**Kick-off: powered knee-ankle-foot orthosis, right leg**

A gait laboratory at a spinal-injury clinic wants a powered leg brace for people whose thigh muscles can't hold the knee in stance or lift the foot in swing. We build to order, each brace for one named wearer, about four a year.

**Wearer:** up to 75 kg, knee 100 mm wide, ankle 75 mm, foot 250 mm long. The lab must be able to reset the knee-to-ankle distance between 420 and 450 mm.

**Stance:** the knee holds 40 N m against flexing, and goes on holding if the power fails. The wearer must be able to free it by hand to sit.

**Swing:** the brace moves the wearer's shank and foot, 4.2 kg centred 260 mm below the knee, with 15 N m at peak and at least 180 degrees a second. The knee flexes to at least 90 degrees.

**Ankle:** at least 15 degrees of dorsiflexion, and at least 1 N m lifting the toes with the sole square to the shank. Its end stops take 66 N m.

**Size and mass:** 1.9 kg without the supply. At the knee, nothing stands more than 230 mm outward or 90 mm inward from the middle of the leg, so that the wearer fits between parallel bars and the other leg passes.

**Supply and signals:** the lab's bench unit has the supply, motor driver, controller and stop button. It gives 18 V and 68 W continuous through a 9 mm tether with an 18-way plug of 3 mm pitch. It needs both joint angles, and ground contact at heel, mid-foot, ball and toe.

**Use:** indoors, supervised, against sweat. Closed and opened without tools. Whatever wears against the leg must be renewable without dismantling the frame. ISO 22523 applies.

**Shop:** we are an orthopaedic workshop with lathes, mills, presses and a sewing room. Suppliers do castings, mouldings, composites, sheet metal, printing, heat treatment, coatings and electronics.

---

**What the joints must carry**

1. **Three load cases set the sizes.** In stance the knee holds 40 N m. In swing with the shank level, the leg asks 4.2 × 9.81 × 0.26 = 10.7 N m. The brace's own shank and foot, an estimated 1.16 kg at about 0.25 m, add 2.8, so the drive needs about 13.5 N m. At the ankle, 66 N m is 750 N acting 88 mm ahead of the pivot.

**Driving the knee without loading the gearbox**

2. **The gearmotor stands across the leg, on the knee axis.** Laid along the thigh it would stand out less, but it would need a right-angle stage. At 15 N m, a 30 mm bevel gear sees 1 kN on its teeth and needs its own bearings and housing. Across the leg, the motor ends 173 mm from the middle and its cable about 200 mm, inside the 230 allowed.

3. **A 42 mm planetary gearmotor of 156:1 is bought complete.** It gives 10.88 N m rated, 15 peak and at most 258 degrees a second. Its 12 mm shaft drives the lower knee plate through a 4 mm key. At 15 N m the key carries 2.5 kN on about 18 mm², or 140 MPa, which 7075 aluminium bears. The motor's bare outer rotor, at up to 6,700 turns a minute, would catch fingers and clothing, so a printed cage stands 2.6 mm clear of it. Its vents are 4 mm wide, too narrow for a finger. A foot glued to the gearbox holds it.

4. **The knee has its own bearings.** A 22 mm journal on the lower plate runs in a bronze bush in the upper plate. The hub's 20 mm end runs in a second bush in the motor bracket, 20 mm further out. Most of the side load therefore passes beside the gearbox. Only the journal sets the axis: bracket and gearbox centre on the hub before their screws are tightened, and the bracket's dowel sits in a radial slot.

5. **The plates are also the end stops.** Their front shoulders meet at full extension. A tail on the upper plate meets the lower one at 100 degrees.

**Holding a standing person with a 1.5 N solenoid**

6. **A toothed ring and pawl lock the inner side.** The motor can't hold 40 N m. A two-faced friction brake of 20 mm mean radius would need 3.3 kN of clamping at a friction of 0.3, far beyond a small solenoid. One tooth at 20.9 mm takes 1.92 kN. On a flank 1.3 mm deep and 7 mm wide that is 210 MPa, which hardened 420 stainless bears. The tooth root is estimated at 640 MPa.

7. **It locks without power.** A spring lifts plunger and pawl. The solenoid pulls the plunger down by 2 mm, and the pawl falls after it by its own weight. The load draws the pawl in, so 1.5 N can't release it under weight. The motor first extends the knee to its stop, then the pawl falls. Extension always ratchets past.

8. **Eight teeth stand 12 degrees apart, the first catching 4.5 degrees from full extension.** At the stop the pawl therefore swings free. The price is that a knee caught between teeth can sink up to 12 degrees. That stays open: trials must show whether the wearer keeps balance, and if not, a second pawl set half a pitch off would halve the drop.

9. **A hand lever turns a cam that holds the pawl down for sitting.** A ball detent keeps it on or off. The lever lies along the stride, and the small cover's hood and ramp guide the other leg past.

10. **The lock's two bodies are titanium grade 2.** It needs no coating against sweat, but it is soft, so its bar seats are 38 mm long against 29 on the outer side.

**A frame that fits one leg and can be reset**

11. **Bars and bands, not moulded shells.** A shell needs a cast of each leg and can't change length. The 20 × 5 mm bars in 7075 bend on edge: 40 N m over about 325 mm³ is roughly 125 MPa, all on one bar.

12. **Three M4 screws join each shank bar to its upright.** Holes at 15 mm pitch give 420, 435 and 450 mm. One of two spare holes in the bar keeps three screws in place at 450.

13. **Four 2 mm bands are riveted to the bars and uprights.** Hook-and-loop straps close the front. Each strap has its own screw and each hook pad is self-adhesive, so both are renewed without touching a rivet.

**Carrying the weight into the foot**

14. **One stirrup of 4 mm hard-rolled 301 strip joins both ankle pivots under the sole.** A sole stiff to the toe would let 750 N act 200 mm ahead, or 150 N m. So the polypropylene plate is 6 mm thick around the stirrup's tongue, which lies flush in its underside, and 2.5 mm ahead of it, where it bends. In the tongue, 750 N × 56 mm on a 31 × 4 mm section gives about 510 MPa. Where the tongue turns into the arms, the estimate is 700, against a yield of 965.

15. **A spring in each upright lifts the toes.** Each has 1.2 mm wire, 28 coils and a rate of 5.5 N/mm. With the sole square it is pressed 17.9 mm, gives 98 N and acts 7 mm behind the pivot: 1.4 N m for the pair. An M8 screw sets the preload.

**Signals across two moving joints**

16. **Encoders and switches.** The motor's 500-count encoder gives 78,000 counts a knee turn. A 4,096-count encoder stands over the outer ankle, its slotted link sparing the shaft side load. Four switches lie in the removable insole.

17. **Leads.** The shank cable makes one loose turn in front of the knee. The ankle encoder's and the sole's leads bow out above the ankle: both need slack for the length setting, and the sole's also for the ankle's swing. They join the shank cable at the calf. It and the motor's two cables end at a small board on the top band, beside the clamp for the tether.

**Making four a year**

- Knee plates, bracket, lock bodies, covers and uprights: milled from solid, with no tooling to pay back. Inside corners have cutter radii.
- Ring and pawl: milled soft, hardened, then ground on faces and bore.
- Bands: laser-cut, rolled and painted. Stirrup: laser-cut, bent cold at a 16 mm radius, bores reamed in line.
- Bars: cranked from drawn bar and drilled.
- Bushes, bearing nuts and retainer: turned.
- Tether box, clamp and rotor cage: printed in PA12. Foam, straps and washers: cut flat. Foot plate and insole: routed.
- Bought: gearmotor, solenoid, ankle encoder, switches, connectors and fasteners.

**Assembly and service**

1. Rivet the thigh, calf and shin frames, with their bars held parallel in a jig.
2. Fit the upper knee plate to its bar. Build bracket, gearmotor, rotor cage and lower plate as one unit, join it to the upper plate with washer and retainer, screw the bracket down, and tighten the hub's set screw last.
3. Build the lock on the inner thigh bar, then slide the calf frame into both seats.
4. Join stirrup, foot plate and shin frame, add springs and encoder, and screw the uprights on at the wearer's length.
5. Add straps, board, pads and cables. Zero the knee at full extension and test the lock with the power cut.

**Check against the brief**

- Wearer's size: met. 109 mm clear at the knee for 100, 86 between the ankle linings for 75, a foot plate about 265 long for 250, and settings of 420 to 450.
- 40 N m in stance: missed. Only the inner side locks. Without help from the motor or leg, the outer side may fold an estimated 10 to 14 degrees further. That could make the wearer fall, so before release the outer knee needs a pawl lock too, freed together with the inner one. It must fit in the 30 mm of outward reach and the 2 W of supply still left, and it adds mass. Its place beside the gearmotor, its drive and the shared release have to be worked out; the model doesn't have it.
- Holding without power: missed, until the outer knee locks too. The spring keeps the pawl in, but the outer side then has no help from the motor.
- Hand release: to be tested. The lever frees the pawl only with the load off it, and without power the wearer must also turn the gearmotor backwards to sit. The torque this takes has to be measured before release; if it is too high, the drive needs a clutch.
- 15 N m: met as a peak only. A level shank exceeds the rated 10.88, so it can't be held there for long. The rotor's cage slows its cooling, so the motor's heat in long walking is to be tested.
- 180 degrees a second: within the drive's 258; to be tested under load.
- Knee flexion of 90 degrees: met, 100.
- Dorsiflexion of 15 degrees: met, 20.
- Toe lift of 1 N m: met, 1.4 with the sole square. It falls to about 0.7 at full dorsiflexion.
- 66 N m on the ankle stops: to be tested. The stirrup is the part to watch: its 700 MPa can return with every step, so its fatigue life has to be worked out before release, and the strip widened at the arms if it falls short.
- Mass of 1.9 kg: missed, at an estimated 2.18. The gearmotor alone is 0.58. Question to the lab, to be answered before release: may the brace weigh 2.18 kg plus the outer lock and the shoulders' guard?
- Reach: met, about 200 mm outward of 230 and 80 inward of 90.
- 18 V, 68 W continuous: met, 63.7 for the motor, 1.5 for the lock and 0.8 for sensors. Torque peaks draw 5 A, or 90 W, which the bench unit must allow; whether it does is still to be asked of the lab.
- Tether: met, an 8.5 mm clamp bore grips its 9 mm, and the board has an 18-way header of 3 mm pitch.
- Signals: met, with both joint angles and a switch each at heel, mid-foot, ball and toe. Both encoders are incremental, so both counts must be zeroed before each use.
- Closing without tools, and renewal: met. The straps close by hook and loop and unscrew singly, pads and linings peel off, some once the cable ties round them are cut, and the insole lifts out.
- Sweat: not shown. Before release the bars, uprights, motor bracket and the ankle encoder's yoke and link need anodising, the ankle and detent springs a coating or stainless wire, and the copper rivets, which make wet aluminium corrode, must be sealed in or replaced by aluminium ones.
- ISO 22523: missed. The nip between the knee shoulders is open, so use stays supervised with a hand on the stop button. That won't keep a finger out: before release the shoulders need a guard that folds with the knee, too stiff for a finger to press into the nip. How it folds through 100 degrees without making a new nip has to be worked out; the model doesn't have it. The standard's other points are to be tested.

design.py (build123d, millimetres) builds the pieces and their assembly, and ends with product, the parts list, where each made piece names the folder of its shop programs. Its other words: bodies: what moves as one, the first standing still; joins: how the copies of a body hold; joints: a tree, each at 0 in the pose drawn; after: joints that move first; holds_by: the pair that keeps a setting, or hand, or load; lifted: off the floor for this move; stops: copies that meet at the end of a range; couples: gears, screws, belts and cables; followers: pushed along until they touch; springs: their two ends; cables: drawn only; order: each copy with the way it comes from, and how far; show: about six seconds of the product at work; stands: false if it is held, hung or bolted down; mounted: what a wall, door or bench holds; bends: pressed aside as the other moves; in_place: wound, tied or threaded where it sits; yearly: how many are made in a year; spec: the ratings, loads, sizes and flows of such a product; drives: what moves each axis; tools: tool points with their payload; unit: two parts of one bought reducer or screw. Part 1 of 4:

FILE: design.py
"""Stance-control knee-ankle-foot orthosis for the right leg: driven, lockable knee and sprung ankle."""

from collections import namedtuple
from math import acos, asin, atan2, copysign, cos, degrees, hypot, radians, sin, sqrt, tan

from build123d import *


# Skeleton: x forward, z up, the outer side of the leg at -y
ANKLE_Z, SHANK_LENGTH = 80, 435
DORSI, FLEX = 8, 4
ANKLE_RANGE, KNEE_RANGE = 20, 100
OFFSET = 22  # the bars run this far ahead of the knee axis
KNEE_HALF, ANKLE_HALF, ANKLE_Y = 56, 45, -6  # half the inside widths, and the middle of the ankle

# Fits
RUN, PIN_PRESS, SLIP, LEAD_IN, EDGE = 0.04, 0.02, 0.1, 0.4, 0.3
BUSH_FITS = {25: (0.05, 0.04), 23: (0.05, 0.04), 12: (0.04, 0.03), 9: (0.03, 0.02)}  # by outside diameter: interference, and how far it closes the bore
SMALL_CORNER, CORNER = 2.1, 3.2  # inside corners of milled pieces
CLEAR = {2.5: 2.9, 3: 3.4, 4: 4.5, 5: 5.5}
CORE = {2: 1.6, 2.5: 2.05, 3: 2.5, 4: 3.3, 5: 4.2, 8: 6.8}
BLIND_THREAD, BLIND_CORE = 7.5, 9
SINK = 2.24  # head of an ISO 10642 screw, in thread diameters

# Side bars and their seats: 20 x 5 orthotic system bar, drawn with rounded edges
BAR_W, BAR_T, BAR_EDGE, BAR_BEND, BAR_CORNER, BAR_TIP = 20, 5, 1, 40, 4, 8
SEAT_W, SEAT_FLOOR, SEAT_LENGTH, SEAT_SCREWS = 27, 5, 29, (7, 21)
SEAT_REAR, SEAT_FRONT, SEAT_T = OFFSET - SEAT_W / 2, OFFSET + SEAT_W / 2, SEAT_FLOOR + BAR_T
LOCK_SEAT_LENGTH, LOCK_SEAT_REAR = 38, 5.8  # longer, with a thick rear wall, so that unalloyed titanium bears the stance moment
UPPER_END, LOWER_END, LOCK_END = 9, -23, -32  # where the bars end, from the knee axis
THIGH_TOP, INNER_TOP = 289, 283
ADJUST_PITCH, ADJUST_FIRST, ADJUST_HOLES, OVERLAP_EDGE = 15, 160, 6, 8
ADJUST_Y = [ADJUST_FIRST + k * ADJUST_PITCH for k in range(ADJUST_HOLES)]
OVERLAP_SCREWS, OVERLAP_SPARES = ADJUST_Y[1::2], ADJUST_Y[2::2]  # at 450 from knee to ankle the top screw takes the spare hole below it

# Cuffs: height from the knee axis, middle and half width between the bars, rear and front of the leg,
# the side on which the strap is screwed, the band's width, and how far the strap lies below its middle
BAND_W, BAND_T, PADDING_T, LINING_T = 38, 2, 5, 2
STRAP_W, STRAP_T, STRAP_DROP, STRAP_BEND, STRAP_BRIDGE, STRAP_END = 30, 1.5, 3, 10, 14, 64
Cuff = namedtuple("Cuff", "z y half rear front side width drop", defaults=[1, BAND_W, STRAP_DROP])
TOP_CUFF = Cuff(263, -8, 80, -70, 82, side=-1)
THIGH_CUFF = Cuff(104, 0, 72, -66, 78)
CALF_CUFF = Cuff(-111, 0, KNEE_HALF + SEAT_FLOOR, -59, 79)
SHIN_CUFF = Cuff(-298, ANKLE_Y, ANKLE_HALF, -39, 65, width=32, drop=0)
ARCH_ANGLE, ARCH_FLAT = 50, 2
HOOK_T, HOOK_END = 1, 84
RIVET_D, RIVET_SINK, RIVET_TAIL, RIVET_EDGE = 4, 7, (6, 2), 8  # band to bar, metal to metal, and flush under strap and hook pad
STRAP_WASHER = 4.3, 12, 1  # ISO 7093; each strap has a screw of its own, so that it is renewed without touching the frame

# Outer knee joint. Pieces of a joint have X forward, Y up and Z from the leg-side face
CHEEK_R, CHEEK_T, CHEEK_TOP, CHEEK_REAR, HEAD_R, HEAD_T, SWING_GAP = 16, 4, 24, -15, 14, 13, 0.6
JOURNAL_D, JOURNAL_RUN, BUSH_D, BUSH_FLANGE = 22, 0.08, 25, 1  # the hard anodising takes 0.025 of the play
HUB_D, HUB_T, HUB_BUSH_D, HUB_BUSH_Z, HUB_BUSH_T = 20, 25.5, 23, 20, 5  # the knee's second bearing, in the bracket, takes side loads off the gearbox
RETAINER_D, RETAINER_T, RETAINER_PCD, RETAINER_BORE, THRUST_T = 30, 2.2, 17, 9, 0.5
HEAD_Z, JOURNAL_END = CHEEK_T + BUSH_FLANGE + SLIP, -THRUST_T - SLIP / 2
KNEE_STOP, STOP_NOSE, CHEEK_RELIEF, STEP = -1, 2.5, 20.5, 2.5
TAIL_W, TAIL_SHORT = 3, 1.2  # the flexion stop
KEY_ANGLE, KEY_W, KEY_LENGTH, KEY_TOP, KEYWAY_TOP, KEY_Z = -16, 4, 16, 7.5, 7.8, 6  # DIN 6885 key
SET_SCREW_Z, SET_SCREW_THREAD = 9, 15
BRACKET_SCREW, BRACKET_DOWEL, DOWEL_D = (31, 4), (24.5, 4), 3
# The journal alone sets the knee's axis: the bracket centres on the hub and the gearbox on the hub's bore, before their screws are tightened.
# So the dowel only clocks the bracket, in a slot that points at the axis; the pilot lies clear, and no head that holds them is countersunk
DOWEL_SLOT, PILOT_PLAY, THROUGH_HEAD = (3.6, 3.02), 0.2, (8.5, 2.4)
LEAF_T, GEAR_FACE, LEAF_R, LEAF_REAR, LEAF_FRONT, INNER_REAR, INNER_CORNER, BRACKET_TOP, ROOF_REAR = 3, 29, 21.5, -20, 18, 18.8, 6, 25, -5
FOOT_Z, FACED_LENGTH = SEAT_T - 0.3, 17  # plate and thigh bar are both milled to this height under the bracket
COLLAR_R, COLLAR_Z, HEAD_ROOM, BOSS_R, BOSS_T = 17, HUB_BUSH_Z - 1, 4, 4, 4

# Gearmotor, from its face: 42 mm planetary gearbox, 12 mm shaft, 28 mm pilot, four M4 on a 35 mm circle
GEAR_D, SHAFT_D, SHAFT_LENGTH, PILOT_D, PILOT_T, GEAR_PCD = 42, 12, 24.5, 28, 2, 35
GEAR_FLANGE, GEAR_LENGTH, MOTOR_FLANGE, MOTOR_D, DRIVE_LENGTH, BOARD_T = 8, 70, 74.4, 42.8, 87.8, 1.6
ANNULUS_D, GEAR_WALL, MOTOR_SHAFT, CODE_DISC_Z, READER_ANGLE = 35, 63, 4, 67, 130
STAGES = (13 / 3, 6, 6)  # from the output back to the motor
TAB_ANGLE, TAB_W, TAB_REACH, MOTOR_SOCKET_R = 48, 27, 42, 33
NECK_Z, NECK_D, BOARD_D = (69, 72.4), 39, 39  # the groove between the gearbox and the motor's flange

# Cage over the rotor. Its foot is glued to the gearbox, opposite the socket; it slides on aslant, since the motor is wider than the gearbox
GUARD_R, GUARD_WALL, GUARD_Z = 24, 1.6, (MOTOR_FLANGE + BOARD_T + 0.3, DRIVE_LENGTH + 2)
GUARD_FOOT, GUARD_SPREAD, GUARD_SLANT = (50, 68), 50, 0.2
VENTS, VENT_W, VENT_R, VENT_Z = 12, 4, 12, 79  # too narrow for a finger

# Knee lock
LOCK_REAR, LOCK_TOP, LOCK_WAIST, LOCK_STEP, LOCK_BOTTOM, LOCK_STOP, LOCK_HEEL = -22, 27, -17, -20, -57, 6, 12
BACK_T, WASHER_T, WASHER_D, COVER_T, LOCK_HEAD_R, LOCK_WALL = 3.5, 0.5, 24, 4.5, 17, 4  # washers of 0.4 to 0.6 set the side play
UPPER_Z = BACK_T + WASHER_T + SLIP / 2
COVER_Z = UPPER_Z + SEAT_T + WASHER_T + SLIP / 2
LOCK_T = COVER_Z + COVER_T
AXLE_D, AXLE_HEAD, PAWL_PIVOT, PIVOT_HEAD, NUT_HEAD_T, LOCK_BUSH_D = 9, (17, 11), 8, (13, 9), 1.5, 12
RELIEF_RIM, RELIEF_SEAT, RELIEF_FLOORS, COVER_RELIEF_END = 2, 12.5, (1, 1.2), -17  # back plate and cover are hollowed from inside
SPIGOT = 1.2  # both bearing nuts enter the cover, which ties them together
RING_T, TIP_R, TOOTH_DEPTH, ROOT_R, ENGAGE = 7, 21.5, 2.9, 0.8, 1.3  # depth to the corner that the root's radius fills
TEETH, TOOTH_PITCH, TOOTH_LAND = 8, 12, 3  # one tooth bears the whole load: 210 MPa on its flank and 640 in its root at 40 N m
FIRST_CATCH, FIRST_ROOT_R = 4.5, 1.5  # the knee's angle in stance: the pawl swings freely between it and the stop, whatever the two sides differ, and the damper lies free
RING_HUB_R, LOBE_R, LOBES = 10.5, 2.5, (-18, 42, 102)
PAWL_FACE = -87  # the load draws it in
FLANKS = [PAWL_FACE - FIRST_CATCH - k * TOOTH_PITCH for k in range(TEETH)]
SECTOR = FLANKS[0] + TOOTH_PITCH, PAWL_FACE - KNEE_RANGE - TOOTH_LAND
PAWL_AT, PAWL_R, PAWL_T, PAWL_DROP = (24, -21), 7, 7.5, 5.2
PAWL_VALLEY, PAWL_TAIL = (22.6, -76), (-7, -26.4)  # radius and angle; x and y
PAWL_BOTTOM, PAWL_PAD = PAWL_AT[1] - PAWL_R, COVER_Z - PAWL_T - 2 * SLIP
STOP_REAR, DAMPER_X, DAMPER_D, DAMPER_MOUTH, DAMPER_DEPTH, DAMPER_PROUD = 25, 30.5, 4, 6, 4, 0.6
SOLENOID_X, SOLENOID_Z, SOLENOID_D, SOLENOID_LENGTH, WINDOW_W, BLOCK_TOP = 0, 8, 11, 19, 7, -32.5
PLUNGER_D, PLUNGER_HEAD, PLUNGER_LENGTH, PLUNGER_WAY, STROKE = 4, (6.5, 1.5), 20, 7, 2
PLUNGER_SPRING_D, PLUNGER_WIRE, PLUNGER_FORCE = 5.4, 0.35, (0.6, 0.9)  # N when locked and when released; it holds the pawl in against 7 g
SOLENOID_TOP = LOCK_BOTTOM + SOLENOID_LENGTH
CAP_T, CAP_LIP, CAP_SCREW, LEAD_HOLE, NOTCH_W, SLEEVE_LENGTH, SLEEVE_IN = 4.5, 2.5, (-10, -48), 3, 3.2, 8, 2
HOOD_TOP, HOOD_STEP, HOOD_RAMP = (-2, -28), (1, -32), 3  # the small cover reaches up over the lever's lobe and stands proud of its arm, with a ramp for the other leg
HOOD_FRONT, HOOD_BOTTOM, HOOD_ROOM = 3, -42, 3.4  # the room under it
CAM_AT, CAM_D, CAM_COLLAR, CAM_T, CAM_HEX, FINGER_AT, FINGER_R = (-10.5, -23.6), 6, 7.5, 6, 5, (5.3, -1), 1.7
LEVER_HUB, LEVER_W, LEVER_LENGTH, LEVER_T, LEVER_GAP, PEG_R, PEG_D = 12, 6, 24, 3, 0.2, 15, 2.5
LEVER_ANGLE, LEVER_TURN = 20, 30  # it lies along the stride, so that the other leg can't brush it over
DETENT_R, DETENT_ANGLE, DETENT_BALL, DIMPLE_D, DIMPLE_ANGLE, DIMPLE_RIM = 13, -82, 5, 7.2, 120, 1  # the two dimples meet in a crest, so the lever is on or off
DETENT_D, DETENT_WIRE, DETENT_COILS, DETENT_FREE, DETENT_FITTED = 4.8, 0.7, 8, 14.2, 11
DIMPLE_DEPTH = DIMPLE_D / 2 / tan(radians(DIMPLE_ANGLE / 2))
DETENT_Z = LOCK_T + LEVER_GAP + DIMPLE_DEPTH - DETENT_BALL / 2 / sin(radians(DIMPLE_ANGLE / 2))
DETENT_FLOOR = DETENT_Z - sqrt(DETENT_BALL ** 2 - (DETENT_D - 2 * DETENT_WIRE) ** 2) / 2 - DETENT_FITTED

# Ankle joints
UPRIGHT_X, ANKLE_R, ANKLE_T, SLOT_W, SLOT_FLOOR, RIM_R = -6, 16, 12, 4.3, 7, 1.5
SLOT_MIDDLE = 5.5  # from the leg-side face
SLOT_Z = SLOT_MIDDLE - SLOT_W / 2, SLOT_MIDDLE + SLOT_W / 2
TUBE_LEAN, TUBE_OFFSET, TUBE_LENGTH, TUBE_ROUND = 16, -7, 72, 5
BALL_D, BORE_END, PRELOAD_SCREW, PRELOAD_PROUD, PRELOAD_THREAD = 6.5, 5.5, 10, 2, 13
SPRING_D, SPRING_WIRE, SPRING_COILS, SPRING_FREE = 6.3, 1.2, 28, 69
FLUTE_Y, FLUTE_RIM, FLUTE_DEPTH = (28, 115), 4, 3  # the web behind the tube is hollowed under its lining
PIVOT_D, ANKLE_NUT, ANKLE_BUSH_D, OIL_ANGLE, OIL_D = 7, 9.2, 9, 42, 2.5
YOKE_HALF, YOKE_W, YOKE_EAR, YOKE_GAP, YOKE_T, YOKE_SHOULDER, YOKE_STEP = 22, 14, 5.5, 5, 5, 10, (17, 14)
YOKE_Z, YOKE_SCREW_Z = ANKLE_T + YOKE_GAP, (SLOT_Z[1] + ANKLE_T) / 2
ENCODER_D, ENCODER_LENGTH, ENCODER_NOSE, ENCODER_PITCH, ENCODER_SHAFT = 16, 28, 8, 0.75, 3
ENCODER_CAP, ENCODER_BOARD = 8, (11, 0.8)
LINK_LENGTH, LINK_W, LINK_T, LINK_SLOT = 21, 9, 4, (5, PEG_D + RUN)  # the slot leaves the encoder free of side load
LINK_Z = ANKLE_T + (YOKE_GAP - LINK_T) / 2

# Foot
# The ankle's stops pass the wearer's weight through the stirrup: 750 N at the tongue's tip, 66 N m, give 700 MPa where the strip yields at 965
STIRRUP_T, STIRRUP_HALF, STIRRUP_CRANK, STIRRUP_R = 4, 38, (25, 26), 15.5
STIRRUP_BEND = 16  # as tight as the hard-rolled strip bends
TONGUE_ENDS, TONGUE_CORNER = ((-50, 6), (92, 5)), 4  # rear and front, each with its half width
FLARE_R, FLARE_END = 27, 42  # the tongue sweeps into each arm, and ends this far from the middle of the flat blank
WINDOW, WINDOW_X = (30, 19), -4  # the tongue is open between the arms, and a boss of the plate fills it
FOOT_SCREWS = [(-44, 0), (WINDOW_X, -15), (WINDOW_X, 15), (74, 0), (85, 0)]  # at the tongue's ends and between the arms, where it bends least
PLATE_T, RECESS_GAP = 6, 0.5  # the tongue lies flush in the underside
TOE_FROM, TOE_RELIEF, TOE_BLEND = 104, 3.5, 10  # the forefoot is thin and bends, so that the load's lever ends at the tongue's tip
PLATE_NOTCH, INSOLE_NOTCH = ((25, 20), (10.5, 35.5)), (14, 28.5)  # corners of the notches where the arms rise
INSOLE_T, STUD_D, STUD_GRIP, STUD_T, STUDS = 5, 10, 0.4, PLATE_T - TOE_RELIEF, [(-39, 22), (112, -32), (172, -2)]  # the insole lifts out with its switches
SOLE = [(-65, -33, 32), (35, -33, 300), (130, -50, 110), (198, -12, 45), (203, 40, 28), (130, 50, 120), (45, 31, 200), (-65, 33, 32)]
SWITCH_D, SWITCH_T, GROOVE_W, GROOVE_BEND, SOLE_LEAD, RESISTOR = 14, 2, 3, 8, 1, (1.25, 2, 0.5)
SOLE_SOCKET_AT = (26, -32)  # its mouth
SWITCH_WAYS = [  # heel, mid-foot, ball and toe, each with the way of its lead
    [(-33, 0), (-21, -23), (18, -23)],
    [(70, -23), (34, -23)],
    [(128, 22), (23, 22), (23, -20)],
    [(176, 16), (150, 8), (29, 8), (29, -20)],
]

# Tether box on the top band
BOX_ANGLE, BOX_L, BOX_WALL, BOX_FLOOR, BOX_H, BOX_CORNER, BOX_RIVET, BOX_RIVET_Y = 24, 54, 1.6, 2, 18, 3, 3, 12
PCB_L, PCB_W, PCB_Z, PCB_CORNER, PCB_HOLE, PCB_HOLES, POST_D = 50, 34, 4.5, 1.5, 2.7, [(-21, 3), (21, 3)], 7
LID_FOOT = 3
CLAMP_ANGLE, CLAMP_L, CLAMP_W, CLAMP_T, CLAMP_BORE, CLAMP_SCREW, SADDLE_H, SADDLE_FOOT = 60, 24, 12, 6.5, 8.5, 8, 9, (9, 33)  # grips a 9 mm tether
Socket = namedtuple("Socket", "columns rows pitch w h depth latch", defaults=[0])  # latch: how far the plug's thumb latch stands over the housing
MINI_FIT_8, MICRO_FIT_8, MICRO_FIT_18 = Socket(4, 2, 4.2, 18, 9.6, 12.8, 3.4), Socket(4, 2, 3, 15.6, 7.4, 9.9, 2.9), Socket(9, 2, 3, 30.6, 7.4, 9.9, 2.9)
GH_10, GH_4, PLUG_GRIP, LATCH_W, CATCH_H = Socket(10, 1, 1.25, 15.8, 4.2, 4.1), Socket(4, 1, 1.25, 8.2, 4.2, 4.1), 6, 3.4, 1.4
CALF_10, LOCK_2, ANKLE_4, SOLE_5 = Socket(5, 2, 2, 12.5, 6, 12), Socket(2, 1, 2, 5, 4, 8), Socket(4, 1, 1.5, 8, 4, 13), Socket(5, 1, 1.25, 16, SWITCH_T, 12)
PORTS = {MICRO_FIT_18: (0, 17), MICRO_FIT_8: (15.5, -17), GH_10: (-3, -16), GH_4: (-17, -16)}  # mouths on the board
SOCKET_PEG_D, SOCKET_PEG_IN, SOCKET_PEG_BACK = 3, 2.15, 4.6  # Micro-Fit 43045 locating pegs
CALF_MOUTH, CALF_OUT, LOCK_MOUTH = -84, 4.35, -85  # in-line sockets on the shank bars

# Cables beside the outer bars: (across from the bar's middle, out from its leg side, diameter)
THIGH_LEADS = MOTOR_LEAD, KNEE_LEAD, READER_LEAD = (12.4, 2.5, 4.5), (17, 2.5, 4.5), (20.4, 2.5, 2)
SHANK_LEADS = ANKLE_LEAD, FOOT_LEAD = (11.4, 4.2, 2.5), (11.4, 1.6, 2.5)
LOOP_LEAD, STIRRUP_LEAD = (BAR_W / 2 + CALF_10.h / 2, CALF_OUT, KNEE_LEAD[2]), (11.4, STIRRUP_T / 2, FOOT_LEAD[2])
TIE_W, TIE_T, TIE_HEAD = 2.5, 1, 4
DRIVE_LEAD_ANGLE, READER_BESIDE, DRIVE_TIE_Z, LOOP_TIE_Z, SOCKET_TIE = 112, 10, (46, 24), -73, 5  # the last from a socket's mouth

# Slack in the shank cable, in front of the knee
LOOP_AT, LOOP_TURN, LOOP_R, LOOP_PITCH = (56, -84, -44), -55, 15, 6

# Slack in the encoder's and the sole's lead, above the outer ankle: it takes the ankle's swing at the longest setting of the shank
ENCODER_BOW, SOLE_BOW = (2, 46, 64), (52, 36, 2)

CUT = Mode.SUBTRACT
STAND, HANG = (Align.CENTER, Align.CENTER, Align.MIN), (Align.CENTER, Align.CENTER, Align.MAX)
FLIP = Rot(180, 0, 0)


# Features

def polar(r, angle, centre=(0, 0)):
    return centre[0] + r * cos(radians(angle)), centre[1] + r * sin(radians(angle))


def tangent(point, centre, r, side):
    """Where a line from point touches a circle."""
    dx, dy = point[0] - centre[0], point[1] - centre[1]
    return polar(r, degrees(atan2(dy, dx) + side * acos(r / hypot(dx, dy))), centre)


def blend(sketch, *corners):
    """Rounds the sketch's corners nearest to each (x, y, radius)."""
    for x, y, r in corners:
        fillet(sketch.vertices().sort_by_distance((x, y, 0))[0], r)


def outline(*corners):
    """A face through corners (x, y) or (x, y, radius)."""
    points = [c[:2] for c in corners]
    area = sum(a[0] * b[1] - a[1] * b[0] for a, b in zip(points, points[1:] + points[:1]))
    with BuildSketch() as sketch:
        Polygon(*(points if area > 0 else points[::-1]), align=None)
        blend(sketch, *(c for c in corners if len(c) > 2 and c[2]))
    return sketch.sketch


def rectangle(x0, x1, y0, y1, r=0):
    return outline((x0, y0, r), (x1, y0, r), (x1, y1, r), (x0, y1, r))


def disc(r, at=(0, 0)):
    with BuildSketch() as sketch, Locations(at):
        Circle(r)
    return sketch.sketch


def oval(size, at=(0, 0), grow=0, angle=90):
    with BuildSketch() as sketch, Locations(at):
        SlotOverall(size[0] + grow, size[1] + grow, rotation=angle)
    return sketch.sketch


def slab(sketch, z0, z1, mode=Mode.ADD):
    extrude(Pos(0, 0, z0) * sketch, amount=z1 - z0, dir=(0, 0, 1), mode=mode)


def turned(*profile, mode=Mode.ADD):
    """Revolves corners (radius, z) about Z."""
    revolve(Plane.XZ * outline(*profile), Axis.Z, mode=mode)


def hole(place, d, depth, mouth=0, core=None):
    """A hole down the -Z of place, with a 90 degree mouth; core is (d, depth) of a drilled end with its point."""
    with Locations(place):
        Cylinder(d / 2, depth, align=HANG, mode=CUT)
        if mouth:
            Cone(d / 2, mouth / 2, (mouth - d) / 2, align=HANG, mode=CUT)
        if core:
            Cylinder(core[0] / 2, core[1], align=HANG, mode=CUT)
            with Locations((0, 0, -core[1])):
                Cone(0, core[0] / 2, 0.3 * core[0], align=HANG, mode=CUT)


def sunk_hole(place, thread, depth):
    hole(place, CLEAR[thread], depth, SINK * thread)


def blind_thread(place, thread):
    hole(place, thread, BLIND_THREAD, core=(CORE[thread], BLIND_CORE))


def facing(at, way):
    """A place at a point, with its Z along way."""
    return Plane(at, z_dir=way).location


# Strips: bars, bands, straps and linings. Their moves are length, (angle, inside radius), length, ...

def stations(moves, thick):
    """(x, z, heading) of the underside after each move."""
    x, z, heading = 0, 0, 0
    found = [(x, z, heading)]
    for move in moves:
        if isinstance(move, tuple):
            angle, r = move
            r = r + thick if angle > 0 else -r
            x, z = polar(r, heading + angle - 90, polar(r, heading + 90, (x, z)))
            heading += angle
        else:
            x, z = polar(move, heading, (x, z))
        found.append((x, z, heading))
    return found


def on_strip(moves, thick, k):
    """The place on the underside where move k begins."""
    x, z, heading = stations(moves, thick)[k]
    return Pos(x, 0, z) * Rot(0, -heading, 0)


def side_view(moves, thick):
    marks = stations(moves, thick)
    faces = [[polar(lift, heading + 90, (x, z)) for x, z, heading in marks] for lift in (0, thick)]
    with BuildSketch() as sketch:
        with BuildLine():
            for points in faces:
                for move, a, b, mark in zip(moves, points, points[1:], marks):
                    if isinstance(move, tuple):
                        TangentArc(a, b, tangent=polar(1, mark[2]))
                    elif move:
                        Line(a, b)
            for end in (0, -1):
                Line(faces[0][end], faces[1][end])
        make_face()
    return sketch.sketch


def strip(moves, thick, width):
    extrude(Plane.XZ * side_view(moves, thick), amount=width / 2, both=True)


def cranked(length, cranks, thick=BAR_T, bend=BAR_BEND):
    """Moves of a bar that steps aside at each (start, offset, angle)."""
    moves, done, r = [], 0, bend + thick / 2
    for start, offset, angle in cranks:
        slant = (abs(offset) - 2 * r * (1 - cos(radians(angle)))) / sin(radians(angle))
        turn = angle if offset > 0 else -angle
        moves += [start - done, (turn, bend), slant, (-turn, bend)]
        done = start + 2 * r * sin(radians(angle)) + slant * cos(radians(angle))
    return moves + [length - done]


def on_bar(bar, x):
    """The place on the leg-side face of a straight stretch of a bar, x from its seated end."""
    start = max(mark for mark in stations(bar.moves, BAR_T)[::4] if mark[0] <= x)
    return Pos(x, 0, start[1])


Bar = namedtuple("Bar", "moves sunk rivets straps tip plain spare", defaults=[(), ()])
BAR_Y, LOCK_BAR_Y = KNEE_HALF + SEAT_FLOOR, KNEE_HALF + UPPER_Z + SEAT_FLOOR
THIGH_CRANK, LOCK_CRANK, TOP_CRANK, SHANK_CRANK = 39, 48, 128, -131  # where the bends begin, from the knee axis
SHANK_BAR_END = OVERLAP_SCREWS[0] - OVERLAP_EDGE - SHANK_LENGTH


def rivet_heights(cuff):
    return [end * (cuff.width / 2 - RIVET_EDGE) for end in (-1, 1)]


def thigh_bar(top, side, cranks, plain=()):
    moves, cuffs = cranked(top - UPPER_END, [(z - UPPER_END, offset, angle) for z, offset, angle in cranks]), (THIGH_CUFF, TOP_CUFF)
    rivets = [cuff.z + z - UPPER_END for cuff in cuffs for z in rivet_heights(cuff)]
    return Bar(moves, SEAT_SCREWS[len(plain):], rivets, [cuff.z - cuff.drop - UPPER_END for cuff in cuffs if cuff.side == side], BAR_TIP, plain)


def shank_bar(end, side, angle):
    offset = ANKLE_HALF + side * ANKLE_Y + BAR_T - BAR_Y
    moves = cranked(end - SHANK_BAR_END, [(end - SHANK_CRANK, offset, angle)])
    screws, spares = ([end + SHANK_LENGTH - y for y in row] for row in (OVERLAP_SCREWS, OVERLAP_SPARES))
    rivets, straps = [end - CALF_CUFF.z - z for z in rivet_heights(CALF_CUFF)], [end - CALF_CUFF.z + CALF_CUFF.drop] if CALF_CUFF.side == side else []
    return Bar(moves, [*SEAT_SCREWS, *screws], rivets, straps, BAR_TIP, spare=spares)


OUTER_THIGH_BAR = thigh_bar(THIGH_TOP, -1, [(THIGH_CRANK, THIGH_CUFF.half - BAR_Y, 20), (TOP_CRANK, TOP_CUFF.half - TOP_CUFF.y - THIGH_CUFF.half, 9)],
                            plain=SEAT_SCREWS[:1])  # the motor bracket is clamped on this hole
INNER_THIGH_BAR = thigh_bar(INNER_TOP, 1, [(LOCK_CRANK, THIGH_CUFF.half - LOCK_BAR_Y, 16)])
OUTER_SHANK_BAR, INNER_SHANK_BAR = shank_bar(LOWER_END, -1, 6), shank_bar(LOCK_END, 1, 20)


def bar_piece(bar):
    half, length = BAR_W / 2, stations(bar.moves, BAR_T)[-1][0]
    corners = rectangle(-1, length + 1, -half, half) - outline((0, -half, BAR_CORNER), (length, -half, bar.tip), (length, half, bar.tip), (0, half, BAR_CORNER))
    with BuildPart() as piece:
        strip(bar.moves, BAR_T, BAR_W)
        fillet(piece.edges().filter_by(Plane.XZ).filter_by(Axis.Z, reverse=True), BAR_EDGE)
        slab(corners, -BAR_BEND, BAR_BEND, CUT)
        if bar.plain:
            slab(rectangle(-1, FACED_LENGTH, -BAR_W, BAR_W), FOOT_Z - SEAT_FLOOR, BAR_T, CUT)
        for x in (*bar.sunk, *bar.spare):
            sunk_hole(on_bar(bar, x) * Pos(0, 0, BAR_T), 4, BAR_T)
        for x in bar.plain:
            hole(on_bar(bar, x) * FLIP, CLEAR[4], BAR_T)
        for x in bar.rivets:
            hole(on_bar(bar, x) * Pos(0, 0, BAR_T), RIVET_D + SLIP, BAR_T, RIVET_SINK)
        for x in bar.straps:
            hole(on_bar(bar, x) * FLIP, 4, BAR_T)
    return piece.part


def make_outer_thigh_bar():
    return bar_piece(OUTER_THIGH_BAR)


def make_inner_thigh_bar():
    return bar_piece(INNER_THIGH_BAR)


def make_outer_shank_bar():
    return bar_piece(OUTER_SHANK_BAR)


def make_inner_shank_bar():
    return bar_piece(INNER_SHANK_BAR)


# Cuffs

Strip = namedtuple("Strip", "moves thick width holes", defaults=[()])  # holes: (move, along, across, d)


def strip_piece(shape):
    with BuildPart() as piece:
        strip(shape.moves, shape.thick, shape.width)
        for k, along, across, d in shape.holes:
            hole(on_strip(shape.moves, shape.thick, k) * Pos(along, across, 0) * FLIP, d, shape.thick)
    return piece.part


def band_leg(cuff):
    return OFFSET + BAR_W / 2 - cuff.rear - cuff.half


def band(cuff):
    """Half a hoop behind the leg, from the front edge of the outer bar to that of the inner."""
    leg = band_leg(cuff)
    ends = {-1: (0, BAR_W / 2), 1: (2, leg - BAR_W / 2)}
    rivets = [(*end, z, RIVET_D + SLIP) for end in ends.values() for z in rivet_heights(cuff)]
    screw_tip = (*ends[cuff.side], -cuff.drop, CLEAR[4])
    return Strip([leg, (180, cuff.half - BAND_T), leg], BAND_T, cuff.width, [*rivets, screw_tip])


def padding(cuff):
    return Strip([band_leg(cuff), (180, cuff.half - BAND_T - PADDING_T), band_leg(cuff)], PADDING_T, cuff.width)


def overlap(cuff, lift, end):
    """From the front edge of a bar, over its rivets and the cables behind it, down onto the band and round to the angle end."""
    back, out = BAR_W + STRAP_BRIDGE - band_leg(cuff), cuff.half + BAR_T - STRAP_BEND
    dip = degrees(atan2(back, out) + acos((cuff.half - STRAP_BEND) / hypot(back, out)))
    slant = sqrt(back ** 2 + out ** 2 - (cuff.half - STRAP_BEND) ** 2)
    return [BAR_W + STRAP_BRIDGE, (-dip, STRAP_BEND + lift), slant, (dip - end, cuff.half + lift), 0]


def hook_pad(cuff):
    """Self-adhesive on bar and band, which the strap loads in shear; it peels off for renewal."""
    return Strip(overlap(cuff, 0, HOOK_END), HOOK_T, STRAP_W)


def strap(cuff):
    """From its screw on one bar, round the front of the leg and along the hook pad on the other."""
    s, c = sin(radians(ARCH_ANGLE)), cos(radians(ARCH_ANGLE))
    rise = cuff.front - STRAP_T - OFFSET - BAR_W / 2 - ARCH_FLAT * c
    span = cuff.half + BAR_T + HOOK_T / 2 - ARCH_FLAT * s
    side, crown = (rise * c - span * (1 - s)) / (s + c - 1), (span * s - rise * (1 - c)) / (s + c - 1)
    moves = [BAR_W, (-ARCH_ANGLE, side), ARCH_FLAT, (2 * ARCH_ANGLE - 180, crown), ARCH_FLAT, (-ARCH_ANGLE, side), *overlap(cuff, HOOK_T, STRAP_END)]
    return Strip(moves, STRAP_T, STRAP_W, [(0, BAR_W / 2, 0, CLEAR[4])])


def make_top_band():
    with BuildPart() as piece:
        add(strip_piece(band(TOP_CUFF)))
        for place in top_band_rivets():
            hole(place, BOX_RIVET + SLIP, 2 * BAND_T)
    return piece.part


def band_seat(angle):
    """A place on the top band, in its coordinates, so far round from the outer side."""
    return Pos(band_leg(TOP_CUFF), 0, TOP_CUFF.half) * Rot(0, 180 - angle, 0) * Pos(0, 0, TOP_CUFF.half)


def top_band_rivets():
    return [band_seat(angle) * Pos(0, y, 0) for angle in (BOX_ANGLE, CLAMP_ANGLE) for y in (-BOX_RIVET_Y, BOX_RIVET_Y)]


def make_thigh_band():
    return strip_piece(band(THIGH_CUFF))


def make_calf_band():
    return strip_piece(band(CALF_CUFF))


def make_shin_band():
    return strip_piece(band(SHIN_CUFF))


def make_top_padding():
    return strip_piece(padding(TOP_CUFF))


def make_thigh_padding():
    return strip_piece(padding(THIGH_CUFF))


def make_calf_padding():
    return strip_piece(padding(CALF_CUFF))


def make_shin_padding():
    return strip_piece(padding(SHIN_CUFF))


def make_top_strap():
    return strip_piece(strap(TOP_CUFF))


def make_thigh_strap():
    return strip_piece(strap(THIGH_CUFF))


def make_calf_strap():
    return strip_piece(strap(CALF_CUFF))


def make_shin_strap():
    return strip_piece(strap(SHIN_CUFF))


def make_top_hook_pad():
    return strip_piece(hook_pad(TOP_CUFF))


def make_thigh_hook_pad():
    return strip_piece(hook_pad(THIGH_CUFF))


def make_calf_hook_pad():
    return strip_piece(hook_pad(CALF_CUFF))


def make_shin_hook_pad():
    return strip_piece(hook_pad(SHIN_CUFF))


# Linings on the leg side of the bars

def lining(bar, x0, x1):
    """Follows a bar between two of its straight stretches."""
    marks = stations(bar.moves, BAR_T)
    first, last = (max(k for k in range(0, len(marks), 2) if marks[k][0] <= x) for x in (x0, x1))
    moves = [(m[0], m[1] + (BAR_T if m[0] > 0 else -LINING_T)) if isinstance(m, tuple) else m for m in bar.moves[first:last + 1]]
    moves[-1] = min(moves[-1], (x1 - marks[last][0]) / cos(radians(marks[last][2])))
    moves[0] -= x0 - marks[first][0]
    return Strip(moves, LINING_T, BAR_W)


LINING_GAP = 0.5
UPRIGHT_TOP = ADJUST_Y[-1] + OVERLAP_EDGE
BELOW_THIGH = SEAT_LENGTH + LINING_GAP, THIGH_CUFF.z - BAND_W / 2 - UPPER_END - LINING_GAP
ABOVE_LOCK = LOCK_SEAT_LENGTH + LINING_GAP, BELOW_THIGH[1]
ABOVE_THIGH = THIGH_CUFF.z + BAND_W / 2 - UPPER_END + LINING_GAP, TOP_CUFF.z - BAND_W / 2 - UPPER_END - LINING_GAP
ABOVE_CALF = LOCK_SEAT_LENGTH + LINING_GAP, LOCK_END - CALF_CUFF.z - BAND_W / 2 - LINING_GAP
OUTER_CALF, INNER_CALF = ((end - CALF_CUFF.z + BAND_W / 2 + LINING_GAP, end + SHANK_LENGTH - UPRIGHT_TOP - ADJUST_PITCH - LINING_GAP)
                          for end in (LOWER_END, LOCK_END))  # clear of the uprights at the shortest setting
SHIN_BAND_Y = [SHANK_LENGTH + SHIN_CUFF.z + end * SHIN_CUFF.width / 2 for end in (-1, 1)]


def make_outer_knee_lining():
    return strip_piece(lining(OUTER_THIGH_BAR, *BELOW_THIGH))


def make_inner_knee_lining():
    return strip_piece(lining(INNER_THIGH_BAR, *ABOVE_LOCK))


def make_outer_thigh_lining():
    return strip_piece(lining(OUTER_THIGH_BAR, *ABOVE_THIGH))


def make_inner_thigh_lining():
    return strip_piece(lining(INNER_THIGH_BAR, *ABOVE_THIGH))


def make_short_lining():
    return strip_piece(lining(INNER_SHANK_BAR, *ABOVE_CALF))


def make_outer_calf_lining():
    return strip_piece(lining(OUTER_SHANK_BAR, *OUTER_CALF))


def make_inner_calf_lining():
    return strip_piece(lining(INNER_SHANK_BAR, *INNER_CALF))


def make_shin_lining():
    with BuildPart() as piece:
        slab(rectangle(UPRIGHT_X - BAR_W / 2, UPRIGHT_X + BAR_W / 2, SHIN_BAND_Y[1] + LINING_GAP, UPRIGHT_TOP, BAR_CORNER), 0, LINING_T)
    return piece.part


def make_ankle_lining():
    """Inside the head's rim, and along the bar and the flat of the spring tube."""
    rear, front, top, r = UPRIGHT_X - BAR_W / 2, UPRIGHT_X + BAR_W / 2, SHIN_BAND_Y[0] - LINING_GAP, ANKLE_R - RIM_R
    flat = ANKLE_T / 2 - TUBE_ROUND
    x, y = in_tube(flat, TUBE_LENGTH - 1)
    with BuildPart() as piece:
        with BuildSketch() as shape:
            Circle(r)
            add(outline((-r, 0), in_tube(flat, 0), (x, y, 2), (front, y + (x - front) * tan(radians(TUBE_LEAN)), CORNER), (front, top), (rear, top), (rear, 2 * ANKLE_R)))
            blend(shape, (*in_tube(flat, r), CORNER))
            add(oval(PIVOT_HEAD, grow=1), mode=CUT)
        extrude(amount=LINING_T)
    return piece.part


# Outer knee joint

def seat_screws(end, way):
    return [(OFFSET, end + way * x) for x in SEAT_SCREWS]


def seat_channel(end, way):
    half = (BAR_W + SLIP) / 2
    return rectangle(OFFSET - half, OFFSET + half, end - way * 2 * SLIP, end + way * (LOCK_SEAT_LENGTH + 2 * CORNER), CORNER)


def bar_seat(end, way):
    """The channel for a bar's end, with its two tapped holes."""
    slab(seat_channel(end, way), SEAT_FLOOR, SEAT_T, CUT)
    for at in seat_screws(end, way):
        hole(Pos(*at, SEAT_FLOOR), 4, SEAT_FLOOR)


def upper_outline(r, stop, rear, length):
    top = UPPER_END + length
    with BuildSketch() as sketch:
        Circle(r)
        add(outline((rear, stop), (SEAT_FRONT, stop, 0.5), (SEAT_FRONT, top, 1), (rear, top, 1)))
        blend(sketch, (r, stop, CORNER))
    return sketch.sketch


LOWER_SHOULDER, LOWER_BOTTOM = LOWER_END + 2 * SLIP, LOWER_END - SEAT_LENGTH
LOWER_BACK = tangent((SEAT_REAR, LOWER_END), (0, 0), HEAD_R, -1), (SEAT_REAR, LOWER_END)  # the lower plate's slanted rear edge


def cheek_outline():
    """Its tail meets the lower plate's rear edge at the end of flexion."""
    root, corner = (polar(hypot(x, y), degrees(atan2(y, x)) - KNEE_RANGE) for x, y in LOWER_BACK)
    heading = degrees(atan2(corner[1] - root[1], corner[0] - root[0]))
    tip = polar(-TAIL_SHORT, heading, corner)
    with BuildSketch() as sketch:
        add(upper_outline(CHEEK_R, KNEE_STOP, SEAT_REAR, SEAT_LENGTH))
        add(outline((OFFSET, CHEEK_TOP), (CHEEK_REAR, CHEEK_TOP, 3), (*polar(TAIL_W, heading - 90, tip), 2), (*tip, 0.5), root, (0, 0)))
        blend(sketch, (SEAT_REAR, CHEEK_TOP, CORNER), (*polar(CHEEK_R, 160), CORNER))
    return sketch.sketch


def make_upper_knee_plate():
    through, tapped = seat_screws(UPPER_END, 1)
    with BuildPart() as piece:
        slab(cheek_outline(), 0, CHEEK_T)
        with BuildSketch(Plane.XY.offset(CHEEK_T)) as seat:
            add(outline((SEAT_REAR, KNEE_STOP), (SEAT_FRONT, KNEE_STOP, 0.5), (SEAT_FRONT, UPPER_END + SEAT_LENGTH, 1), (SEAT_REAR, UPPER_END + SEAT_LENGTH, 1)))
            Circle(HEAD_R + SWING_GAP, mode=CUT)
            blend(seat, (HEAD_R, KNEE_STOP, CORNER), (SEAT_REAR, HEAD_R, 1))
        extrude(amount=FOOT_Z - CHEEK_T)
        slab(seat_channel(UPPER_END, 1), SEAT_FLOOR, FOOT_Z, CUT)
        hole(Pos(*tapped, SEAT_FLOOR), 4, SEAT_FLOOR)
        hole(Pos(*through) * FLIP, CLEAR[4], SEAT_FLOOR)
        hole(Pos(*through) * FLIP, *THROUGH_HEAD)
        hole(Pos(0, 0, CHEEK_T), BUSH_D, CHEEK_T, BUSH_D + 2 * LEAD_IN)
        hole(Pos(*BRACKET_SCREW, FOOT_Z), 4, FOOT_Z)
        hole(Pos(*BRACKET_DOWEL, FOOT_Z), DOWEL_D - PIN_PRESS, FOOT_Z)
    return piece.part


def set_screw_place(r):
    return facing((*polar(r, KEY_ANGLE), SET_SCREW_Z), (*polar(1, KEY_ANGLE), 0))


def retainer_screws():
    return [polar(RETAINER_PCD / 2, KEY_ANGLE + 60 + 120 * k) for k in range(3)]


def lower_outline():
    with BuildSketch() as sketch:
        Circle(HEAD_R)
        add(outline((0, 0), LOWER_BACK[0], (*LOWER_BACK[1], SMALL_CORNER), (SEAT_REAR, LOWER_BOTTOM, 1), (SEAT_FRONT, LOWER_BOTTOM, 1), (SEAT_FRONT, KNEE_STOP, STOP_NOSE), (0, KNEE_STOP)))
        blend(sketch, (HEAD_R, KNEE_STOP, SMALL_CORNER))
    return sketch.sketch


def make_lower_knee_plate():
    with BuildPart() as piece:
        slab(lower_outline(), 0, HEAD_T)
        slab(disc(CHEEK_RELIEF), 0, HEAD_Z, CUT)
        ramp = outline((LOWER_SHOULDER, SEAT_T), (LOWER_SHOULDER, HEAD_T - STEP), (LOWER_SHOULDER + STEP, HEAD_T), (LOWER_BOTTOM, HEAD_T), (LOWER_BOTTOM, SEAT_T))
        extrude(Plane.YZ * ramp, amount=SEAT_FRONT, dir=(1, 0, 0), mode=CUT)
        bar_seat(LOWER_END, -1)
        r, hub = (JOURNAL_D - JOURNAL_RUN) / 2, (HUB_D - JOURNAL_RUN) / 2
        turned((0, JOURNAL_END), (r - EDGE, JOURNAL_END), (r, JOURNAL_END + EDGE), (r, HEAD_T), (hub, HEAD_T), (hub, HUB_T - LEAD_IN), (hub - LEAD_IN, HUB_T), (0, HUB_T))
        hole(Pos(0, 0, HUB_T), SHAFT_D, HUB_T - JOURNAL_END, SHAFT_D + 2 * LEAD_IN)
        slab(Rot(0, 0, KEY_ANGLE) * rectangle(0, KEYWAY_TOP, -KEY_W / 2, KEY_W / 2), JOURNAL_END, HUB_T, CUT)
        hole(set_screw_place(2 * SEAT_FRONT), CLEAR[4], 2 * SEAT_FRONT - SET_SCREW_THREAD)
        hole(set_screw_place(SET_SCREW_THREAD), 4, SET_SCREW_THREAD)
        for at in retainer_screws():
            blind_thread(Pos(*at, JOURNAL_END) * FLIP, 2.5)
    return piece.part


def make_knee_retainer():
    """Screwed to the journal's end, it holds the cheek between itself and the lower plate."""
    with BuildPart() as piece:
        turned((RETAINER_BORE / 2, 0), (RETAINER_D / 2, 0), (RETAINER_D / 2, RETAINER_T, RIM_R), (RETAINER_BORE / 2, RETAINER_T))
        for x, y in retainer_screws():
            sunk_hole(Pos(x, -y, RETAINER_T), 2.5, RETAINER_T)
    return piece.part


def make_thrust_washer():
    return ring_piece(JOURNAL_D + 2 * SLIP, RETAINER_D, 0, THRUST_T)


def bush_sizes(bore, outside):
    """Bore and outside before the bush is pressed in."""
    tight, closes = BUSH_FITS[outside]
    return round(bore + closes, 2), outside + tight


def bush_profile(bore, outside, length):
    r, big = (d / 2 for d in bush_sizes(bore, outside))
    return [(r, EDGE), (r + EDGE, 0), (big - EDGE, 0), (big, EDGE), (big, length), (r, length)]


def make_knee_bush():
    with BuildPart() as piece:
        turned(*bush_profile(JOURNAL_D, BUSH_D, CHEEK_T + BUSH_FLANGE))
        turned((BUSH_D / 2, CHEEK_T), (HEAD_R, CHEEK_T), (HEAD_R, CHEEK_T + BUSH_FLANGE), (BUSH_D / 2, CHEEK_T + BUSH_FLANGE))
    return piece.part


def make_hub_bush():
    with BuildPart() as piece:
        turned(*bush_profile(HUB_D, HUB_BUSH_D, HUB_BUSH_T))
    return piece.part


def gear_screws():
    return [polar(GEAR_PCD / 2, 45 + 90 * k) for k in range(4)]


def bracket_leaves():
    """The outer leaf and the inner, each with the thick roof that joins them."""
    roof, web = rectangle(LEAF_REAR, SEAT_FRONT, LEAF_R, BRACKET_TOP), gear_screws()[0][1] + HEAD_ROOM
    with BuildSketch() as outer:
        Circle(LEAF_R)
        add(rectangle(LEAF_REAR, LEAF_FRONT, 0, BRACKET_TOP))
        add(roof)
        waists = [(x, sqrt(LEAF_R ** 2 - x ** 2), CORNER) for x in (LEAF_REAR, LEAF_FRONT)]
        blend(outer, *waists, (LEAF_FRONT, LEAF_R, CORNER))
    with BuildSketch() as inner:
        add(outline((INNER_REAR, KNEE_STOP + 0.5), (SEAT_FRONT, KNEE_STOP + 0.5, INNER_CORNER), (SEAT_FRONT, BRACKET_TOP), (INNER_REAR, BRACKET_TOP)))
        Circle(LEAF_R + SLIP, mode=CUT)
        add(rectangle(ROOF_REAR, SEAT_FRONT, web, BRACKET_TOP))
        add(roof)
        blend(inner, (ROOF_REAR, LEAF_R, SMALL_CORNER), (INNER_REAR, web, CORNER))
    return outer.sketch, inner.sketch


def bracket_collar():
    """Round the hub's bush, between the heads of the gearbox screws and up into the roof."""
    with BuildSketch() as sketch:
        Circle(COLLAR_R)
        add(rectangle(ROOF_REAR, gear_screws()[0][0], 0, BRACKET_TOP))
        with Locations(gear_screws()):
            Circle(HEAD_ROOM, mode=CUT)
        blend(sketch, (ROOF_REAR, COLLAR_R, SMALL_CORNER))
    return sketch.sketch


def bracket_boss():
    """The roof and the gearbox's circle, with the boss that takes the through screw."""
    x, y = seat_screws(UPPER_END, 1)[0]
    with BuildSketch() as sketch:
        Circle(LEAF_R)
        add(rectangle(LEAF_REAR, SEAT_FRONT, LEAF_R, BRACKET_TOP))
        add(outline((LEAF_REAR, y - BOSS_R), (x + BOSS_R, y - BOSS_R, BOSS_R), (x + BOSS_R, BRACKET_TOP), (LEAF_REAR, BRACKET_TOP)))
        blend(sketch, (x + BOSS_R, LEAF_R, SMALL_CORNER), (LEAF_FRONT, y - BOSS_R, SMALL_CORNER))
    return sketch.sketch


def roof_corners():
    """What is cut off the bracket's roof, seen from above (X, Z)."""
    front, rear = LEAF_FRONT + CORNER, ROOF_REAR - SMALL_CORNER
    return [[(front, GEAR_FACE), (SEAT_FRONT, FOOT_Z + LEAF_T), (SEAT_FRONT, GEAR_FACE)],
            [(rear, FOOT_Z), (LEAF_REAR, GEAR_FACE - LEAF_T), (LEAF_REAR, FOOT_Z)]]


def dowel_slot():
    return oval(DOWEL_SLOT, BRACKET_DOWEL, angle=degrees(atan2(*BRACKET_DOWEL[::-1])))


FOOT_TOP, PILOT_SEAT, PILOT_FLOOR = FOOT_Z + LEAF_T, PILOT_D + PILOT_PLAY, GEAR_FACE - PILOT_T - EDGE


def make_motor_bracket():
    outer, inner = bracket_leaves()
    with BuildPart() as piece:
        slab(inner, FOOT_Z, FOOT_TOP)
        slab(bracket_boss() & inner, FOOT_TOP, FOOT_TOP + BOSS_T)
        slab(outer & inner, FOOT_TOP + BOSS_T, GEAR_FACE - LEAF_T)
        slab(bracket_collar(), COLLAR_Z, GEAR_FACE - LEAF_T)
        slab(outer, GEAR_FACE - LEAF_T, GEAR_FACE)
        for corner in roof_corners():
            extrude(Plane.XZ.offset(-BRACKET_TOP) * outline(*corner), amount=BRACKET_TOP - LEAF_R, dir=(0, -1, 0), mode=CUT)
        hole(Pos(0, 0, GEAR_FACE), PILOT_SEAT, GEAR_FACE - PILOT_FLOOR, PILOT_SEAT + 2 * LEAD_IN)
        hole(Pos(0, 0, PILOT_FLOOR), HUB_BUSH_D, PILOT_FLOOR - HUB_BUSH_Z, HUB_BUSH_D + 2 * LEAD_IN)
        hole(Pos(0, 0, HUB_BUSH_Z), HUB_D + 1, HUB_BUSH_Z - COLLAR_Z)
        for at in gear_screws():
            hole(Pos(*at, GEAR_FACE), CLEAR[4], LEAF_T)
        hole(Pos(*seat_screws(UPPER_END, 1)[0], FOOT_TOP + BOSS_T), 4, LEAF_T + BOSS_T)  # its screw comes from the leg side, since the motor's board is in a driver's way
        hole(Pos(*BRACKET_SCREW, FOOT_TOP), CLEAR[4], LEAF_T)
        slab(dowel_slot(), FOOT_Z, FOOT_TOP, CUT)
    return piece.part



def ring_piece(bore, outside, z0, z1):
    with BuildPart() as piece:
        turned((bore / 2, z0), (outside / 2, z0), (outside / 2, z1), (bore / 2, z1))
    return piece.part


def make_gearbox_flange():
    with BuildPart() as piece:
        turned((10.5, -PILOT_T), (PILOT_D / 2 - LEAD_IN, -PILOT_T), (PILOT_D / 2, LEAD_IN - PILOT_T), (PILOT_D / 2, 0), (GEAR_D / 2, 0),
               (GEAR_D / 2, GEAR_FLANGE), (ANNULUS_D / 2, GEAR_FLANGE), (ANNULUS_D / 2, 14), (10.5, 14))
        for at in gear_screws():
            hole(Pos(*at, 0) * FLIP, 4, GEAR_FLANGE + 1)
    return piece.part


def make_gearbox_housing():
    with BuildPart() as piece:
        r = GEAR_D / 2
        turned((ANNULUS_D / 2, GEAR_FLANGE), (r - 0.3, GEAR_FLANGE), (r, GEAR_FLANGE + 0.3), (r, NECK_Z[0], 0.3), (NECK_D / 2, NECK_Z[0]), (NECK_D / 2, GEAR_LENGTH),
               (ANNULUS_D / 2, GEAR_LENGTH), (ANNULUS_D / 2, GEAR_WALL + 1.5), (5, GEAR_WALL + 1.5), (5, GEAR_WALL), (ANNULUS_D / 2, GEAR_WALL))
        hole(facing((*polar(r, READER_ANGLE), CODE_DISC_Z), (*polar(1, READER_ANGLE), 0)), LEAD_HOLE, 5)
    return piece.part


def sun_d(stage):
    return ANNULUS_D / (STAGES[stage] - 1)

def planet_stage(stage, z0, z1, z2, count):
    """A carrier from z0 to z1, with its planets up to z2."""
    slab(disc(ANNULUS_D / 2 - 1), z0, z1)
    for k in range(count):
        slab(disc((ANNULUS_D - sun_d(stage)) / 4 - SLIP, polar((ANNULUS_D + sun_d(stage)) / 4, 360 * k / count)), z1, z2)


def key_outline(tight=0):
    return oval((KEY_LENGTH, KEY_W - tight), (0, KEY_Z + KEY_LENGTH / 2 - GEAR_FACE))


def make_gearbox_shaft():
    with BuildPart() as piece:
        r = SHAFT_D / 2
        turned((0, -SHAFT_LENGTH), (r - LEAD_IN, -SHAFT_LENGTH), (r, LEAD_IN - SHAFT_LENGTH), (r, 15), (0, 15))
        planet_stage(0, 15, 20, 34, 4)
        extrude(Plane.YZ.offset(KEY_TOP) * key_outline(PIN_PRESS), amount=-KEY_W, mode=CUT)
    return piece.part


def make_key():
    with BuildPart() as piece:
        extrude(Plane.YZ.offset(KEY_TOP) * key_outline(), amount=-KEY_W)
    return piece.part


def make_second_stage():
    with BuildPart() as piece:
        slab(disc(sun_d(0) / 2), 20.2, 35)
        planet_stage(1, 35, 39, 49, 3)
    return piece.part


def make_first_stage():
    with BuildPart() as piece:
        slab(disc(sun_d(1) / 2), 39.2, 50)
        planet_stage(2, 50, 53.5, GEAR_WALL - 0.2, 3)
    return piece.part


def make_gearbox_bearing():
    return ring_piece(SHAFT_D, 21, 0, 5)


def make_motor_bearing():
    return ring_piece(MOTOR_SHAFT, 9, 0, 4)


def make_motor_stator():
    with BuildPart() as piece:
        r, top = MOTOR_D / 2, MOTOR_FLANGE + BOARD_T
        turned((4.5, GEAR_LENGTH), (NECK_D / 2, GEAR_LENGTH), (NECK_D / 2, NECK_Z[1]), (r, NECK_Z[1]), (r, MOTOR_FLANGE), (7, MOTOR_FLANGE), (7, top + 8), (4.5, top + 8))
        with BuildSketch(Plane.XY.offset(top + 1.5)):
            Circle(8.5)
            with PolarLocations(12.5, 12):
                Rectangle(10, 3.6)
            Circle(7, mode=CUT)
        extrude(amount=6.5)
    return piece.part


def make_motor_rotor():
    with BuildPart() as piece:
        r, rim, end, shaft = MOTOR_D / 2, MOTOR_FLANGE + BOARD_T + 0.5, DRIVE_LENGTH - 0.8, MOTOR_SHAFT / 2
        turned((0, 53.7), (sun_d(2) / 2, 53.7), (sun_d(2) / 2, GEAR_WALL), (shaft, GEAR_WALL), (shaft, CODE_DISC_Z), (12, CODE_DISC_Z),
               (12, CODE_DISC_Z + 0.6), (shaft, CODE_DISC_Z + 0.6), (shaft, end - 1.5), (18.2, end - 1.5), (18.2, rim), (r, rim),
               (r, end, 0.5), (shaft, end), (shaft, DRIVE_LENGTH), (0, DRIVE_LENGTH))
    return piece.part


def make_knee_encoder():
    with BuildPart() as piece:
        slab(rectangle(8, 16, -5, 5), GEAR_WALL + 1.5, GEAR_LENGTH)
        slab(disc(12.5), CODE_DISC_Z - 0.4, CODE_DISC_Z + 1, CUT)
    return piece.part


def make_rotor_guard():
    (low, high), (start, end), r = GUARD_Z, GUARD_FOOT, GUARD_R + GUARD_WALL
    inside, top, far = (GEAR_D + RUN) / 2, high + GUARD_WALL, 2 * r
    beside_foot = outline((0, 0), polar(far, GUARD_SPREAD), (-far, far), (-far, -far), polar(far, -GUARD_SPREAD))
    with BuildSketch() as vents, PolarLocations(VENT_R + GUARD_R / 2, VENTS):
        Rectangle(GUARD_R, VENT_W)
    with BuildPart() as piece:
        turned((inside, start), (r, start), (r, top - 1), (r - 1, top), (0, top), (0, high), (GUARD_R, high), (GUARD_R, end), (inside, end))
        slab(beside_foot, start - 1, low, CUT)
        slab(vents.sketch, VENT_Z, top + 1, CUT)
    return piece.part


def make_motor_board():
    with BuildPart() as piece:
        with BuildSketch(Plane.XY.offset(MOTOR_FLANGE)):
            Circle(BOARD_D / 2)
            add(rectangle(0, TAB_REACH, -TAB_W / 2, TAB_W / 2, 2))
            Circle(7, mode=CUT)
        extrude(amount=BOARD_T)
    return piece.part


# Knee lock, mirrored at the end of each piece so that it builds up toward -Z, the inner side of the leg

def to_inner_side():
    mirror(about=Plane.XY, mode=Mode.REPLACE)


LOCK_BACK = [(SEAT_FRONT, LOCK_STOP + 2), (OFFSET, LOCK_TOP, 10), (LOCK_REAR, LOCK_TOP, 14), (LOCK_REAR, LOCK_STEP, 8),
             (LOCK_WAIST, LOCK_STEP + LOCK_REAR - LOCK_WAIST, 4), (LOCK_WAIST, LOCK_BOTTOM, LOCK_HEEL)]
LOCK_PIVOTS = [((0, 0), AXLE_D, 5), (PAWL_AT, PAWL_PIVOT, 4)]
SOLENOID_SEAT = SOLENOID_LENGTH + 2 * SLIP
LOCK_SHOULDER, BLOCK_FRONT = LOCK_END + 2 * SLIP, SEAT_REAR - 2 * SLIP


def damper_place():
    return facing((DAMPER_X, LOCK_STOP, (BACK_T + COVER_Z) / 2), (0, 1, 0))


def lock_relief(bottom):
    """Inside a rim, and clear of the washer's seat and of the load's way from the axle to the pawl and the bar."""
    left, window_top = SOLENOID_X - WINDOW_W / 2, SOLENOID_TOP + 2
    loaded = outline((0, 0), (SEAT_FRONT, 0), (SEAT_FRONT, LOCK_END), (SEAT_REAR + RELIEF_SEAT, LOCK_END))
    with BuildSketch() as sketch:
        add(outline(*LOCK_BACK, (left, LOCK_BOTTOM), (left, window_top), (SEAT_FRONT, window_top)))
        offset(amount=-RELIEF_RIM - CORNER)
        add(offset(loaded, RELIEF_SEAT + CORNER, mode=Mode.PRIVATE), mode=CUT)
        add(rectangle(LOCK_REAR, SEAT_FRONT, bottom + CORNER, 2 * LOCK_BOTTOM), mode=CUT)
        offset(amount=CORNER)
    return sketch.sketch
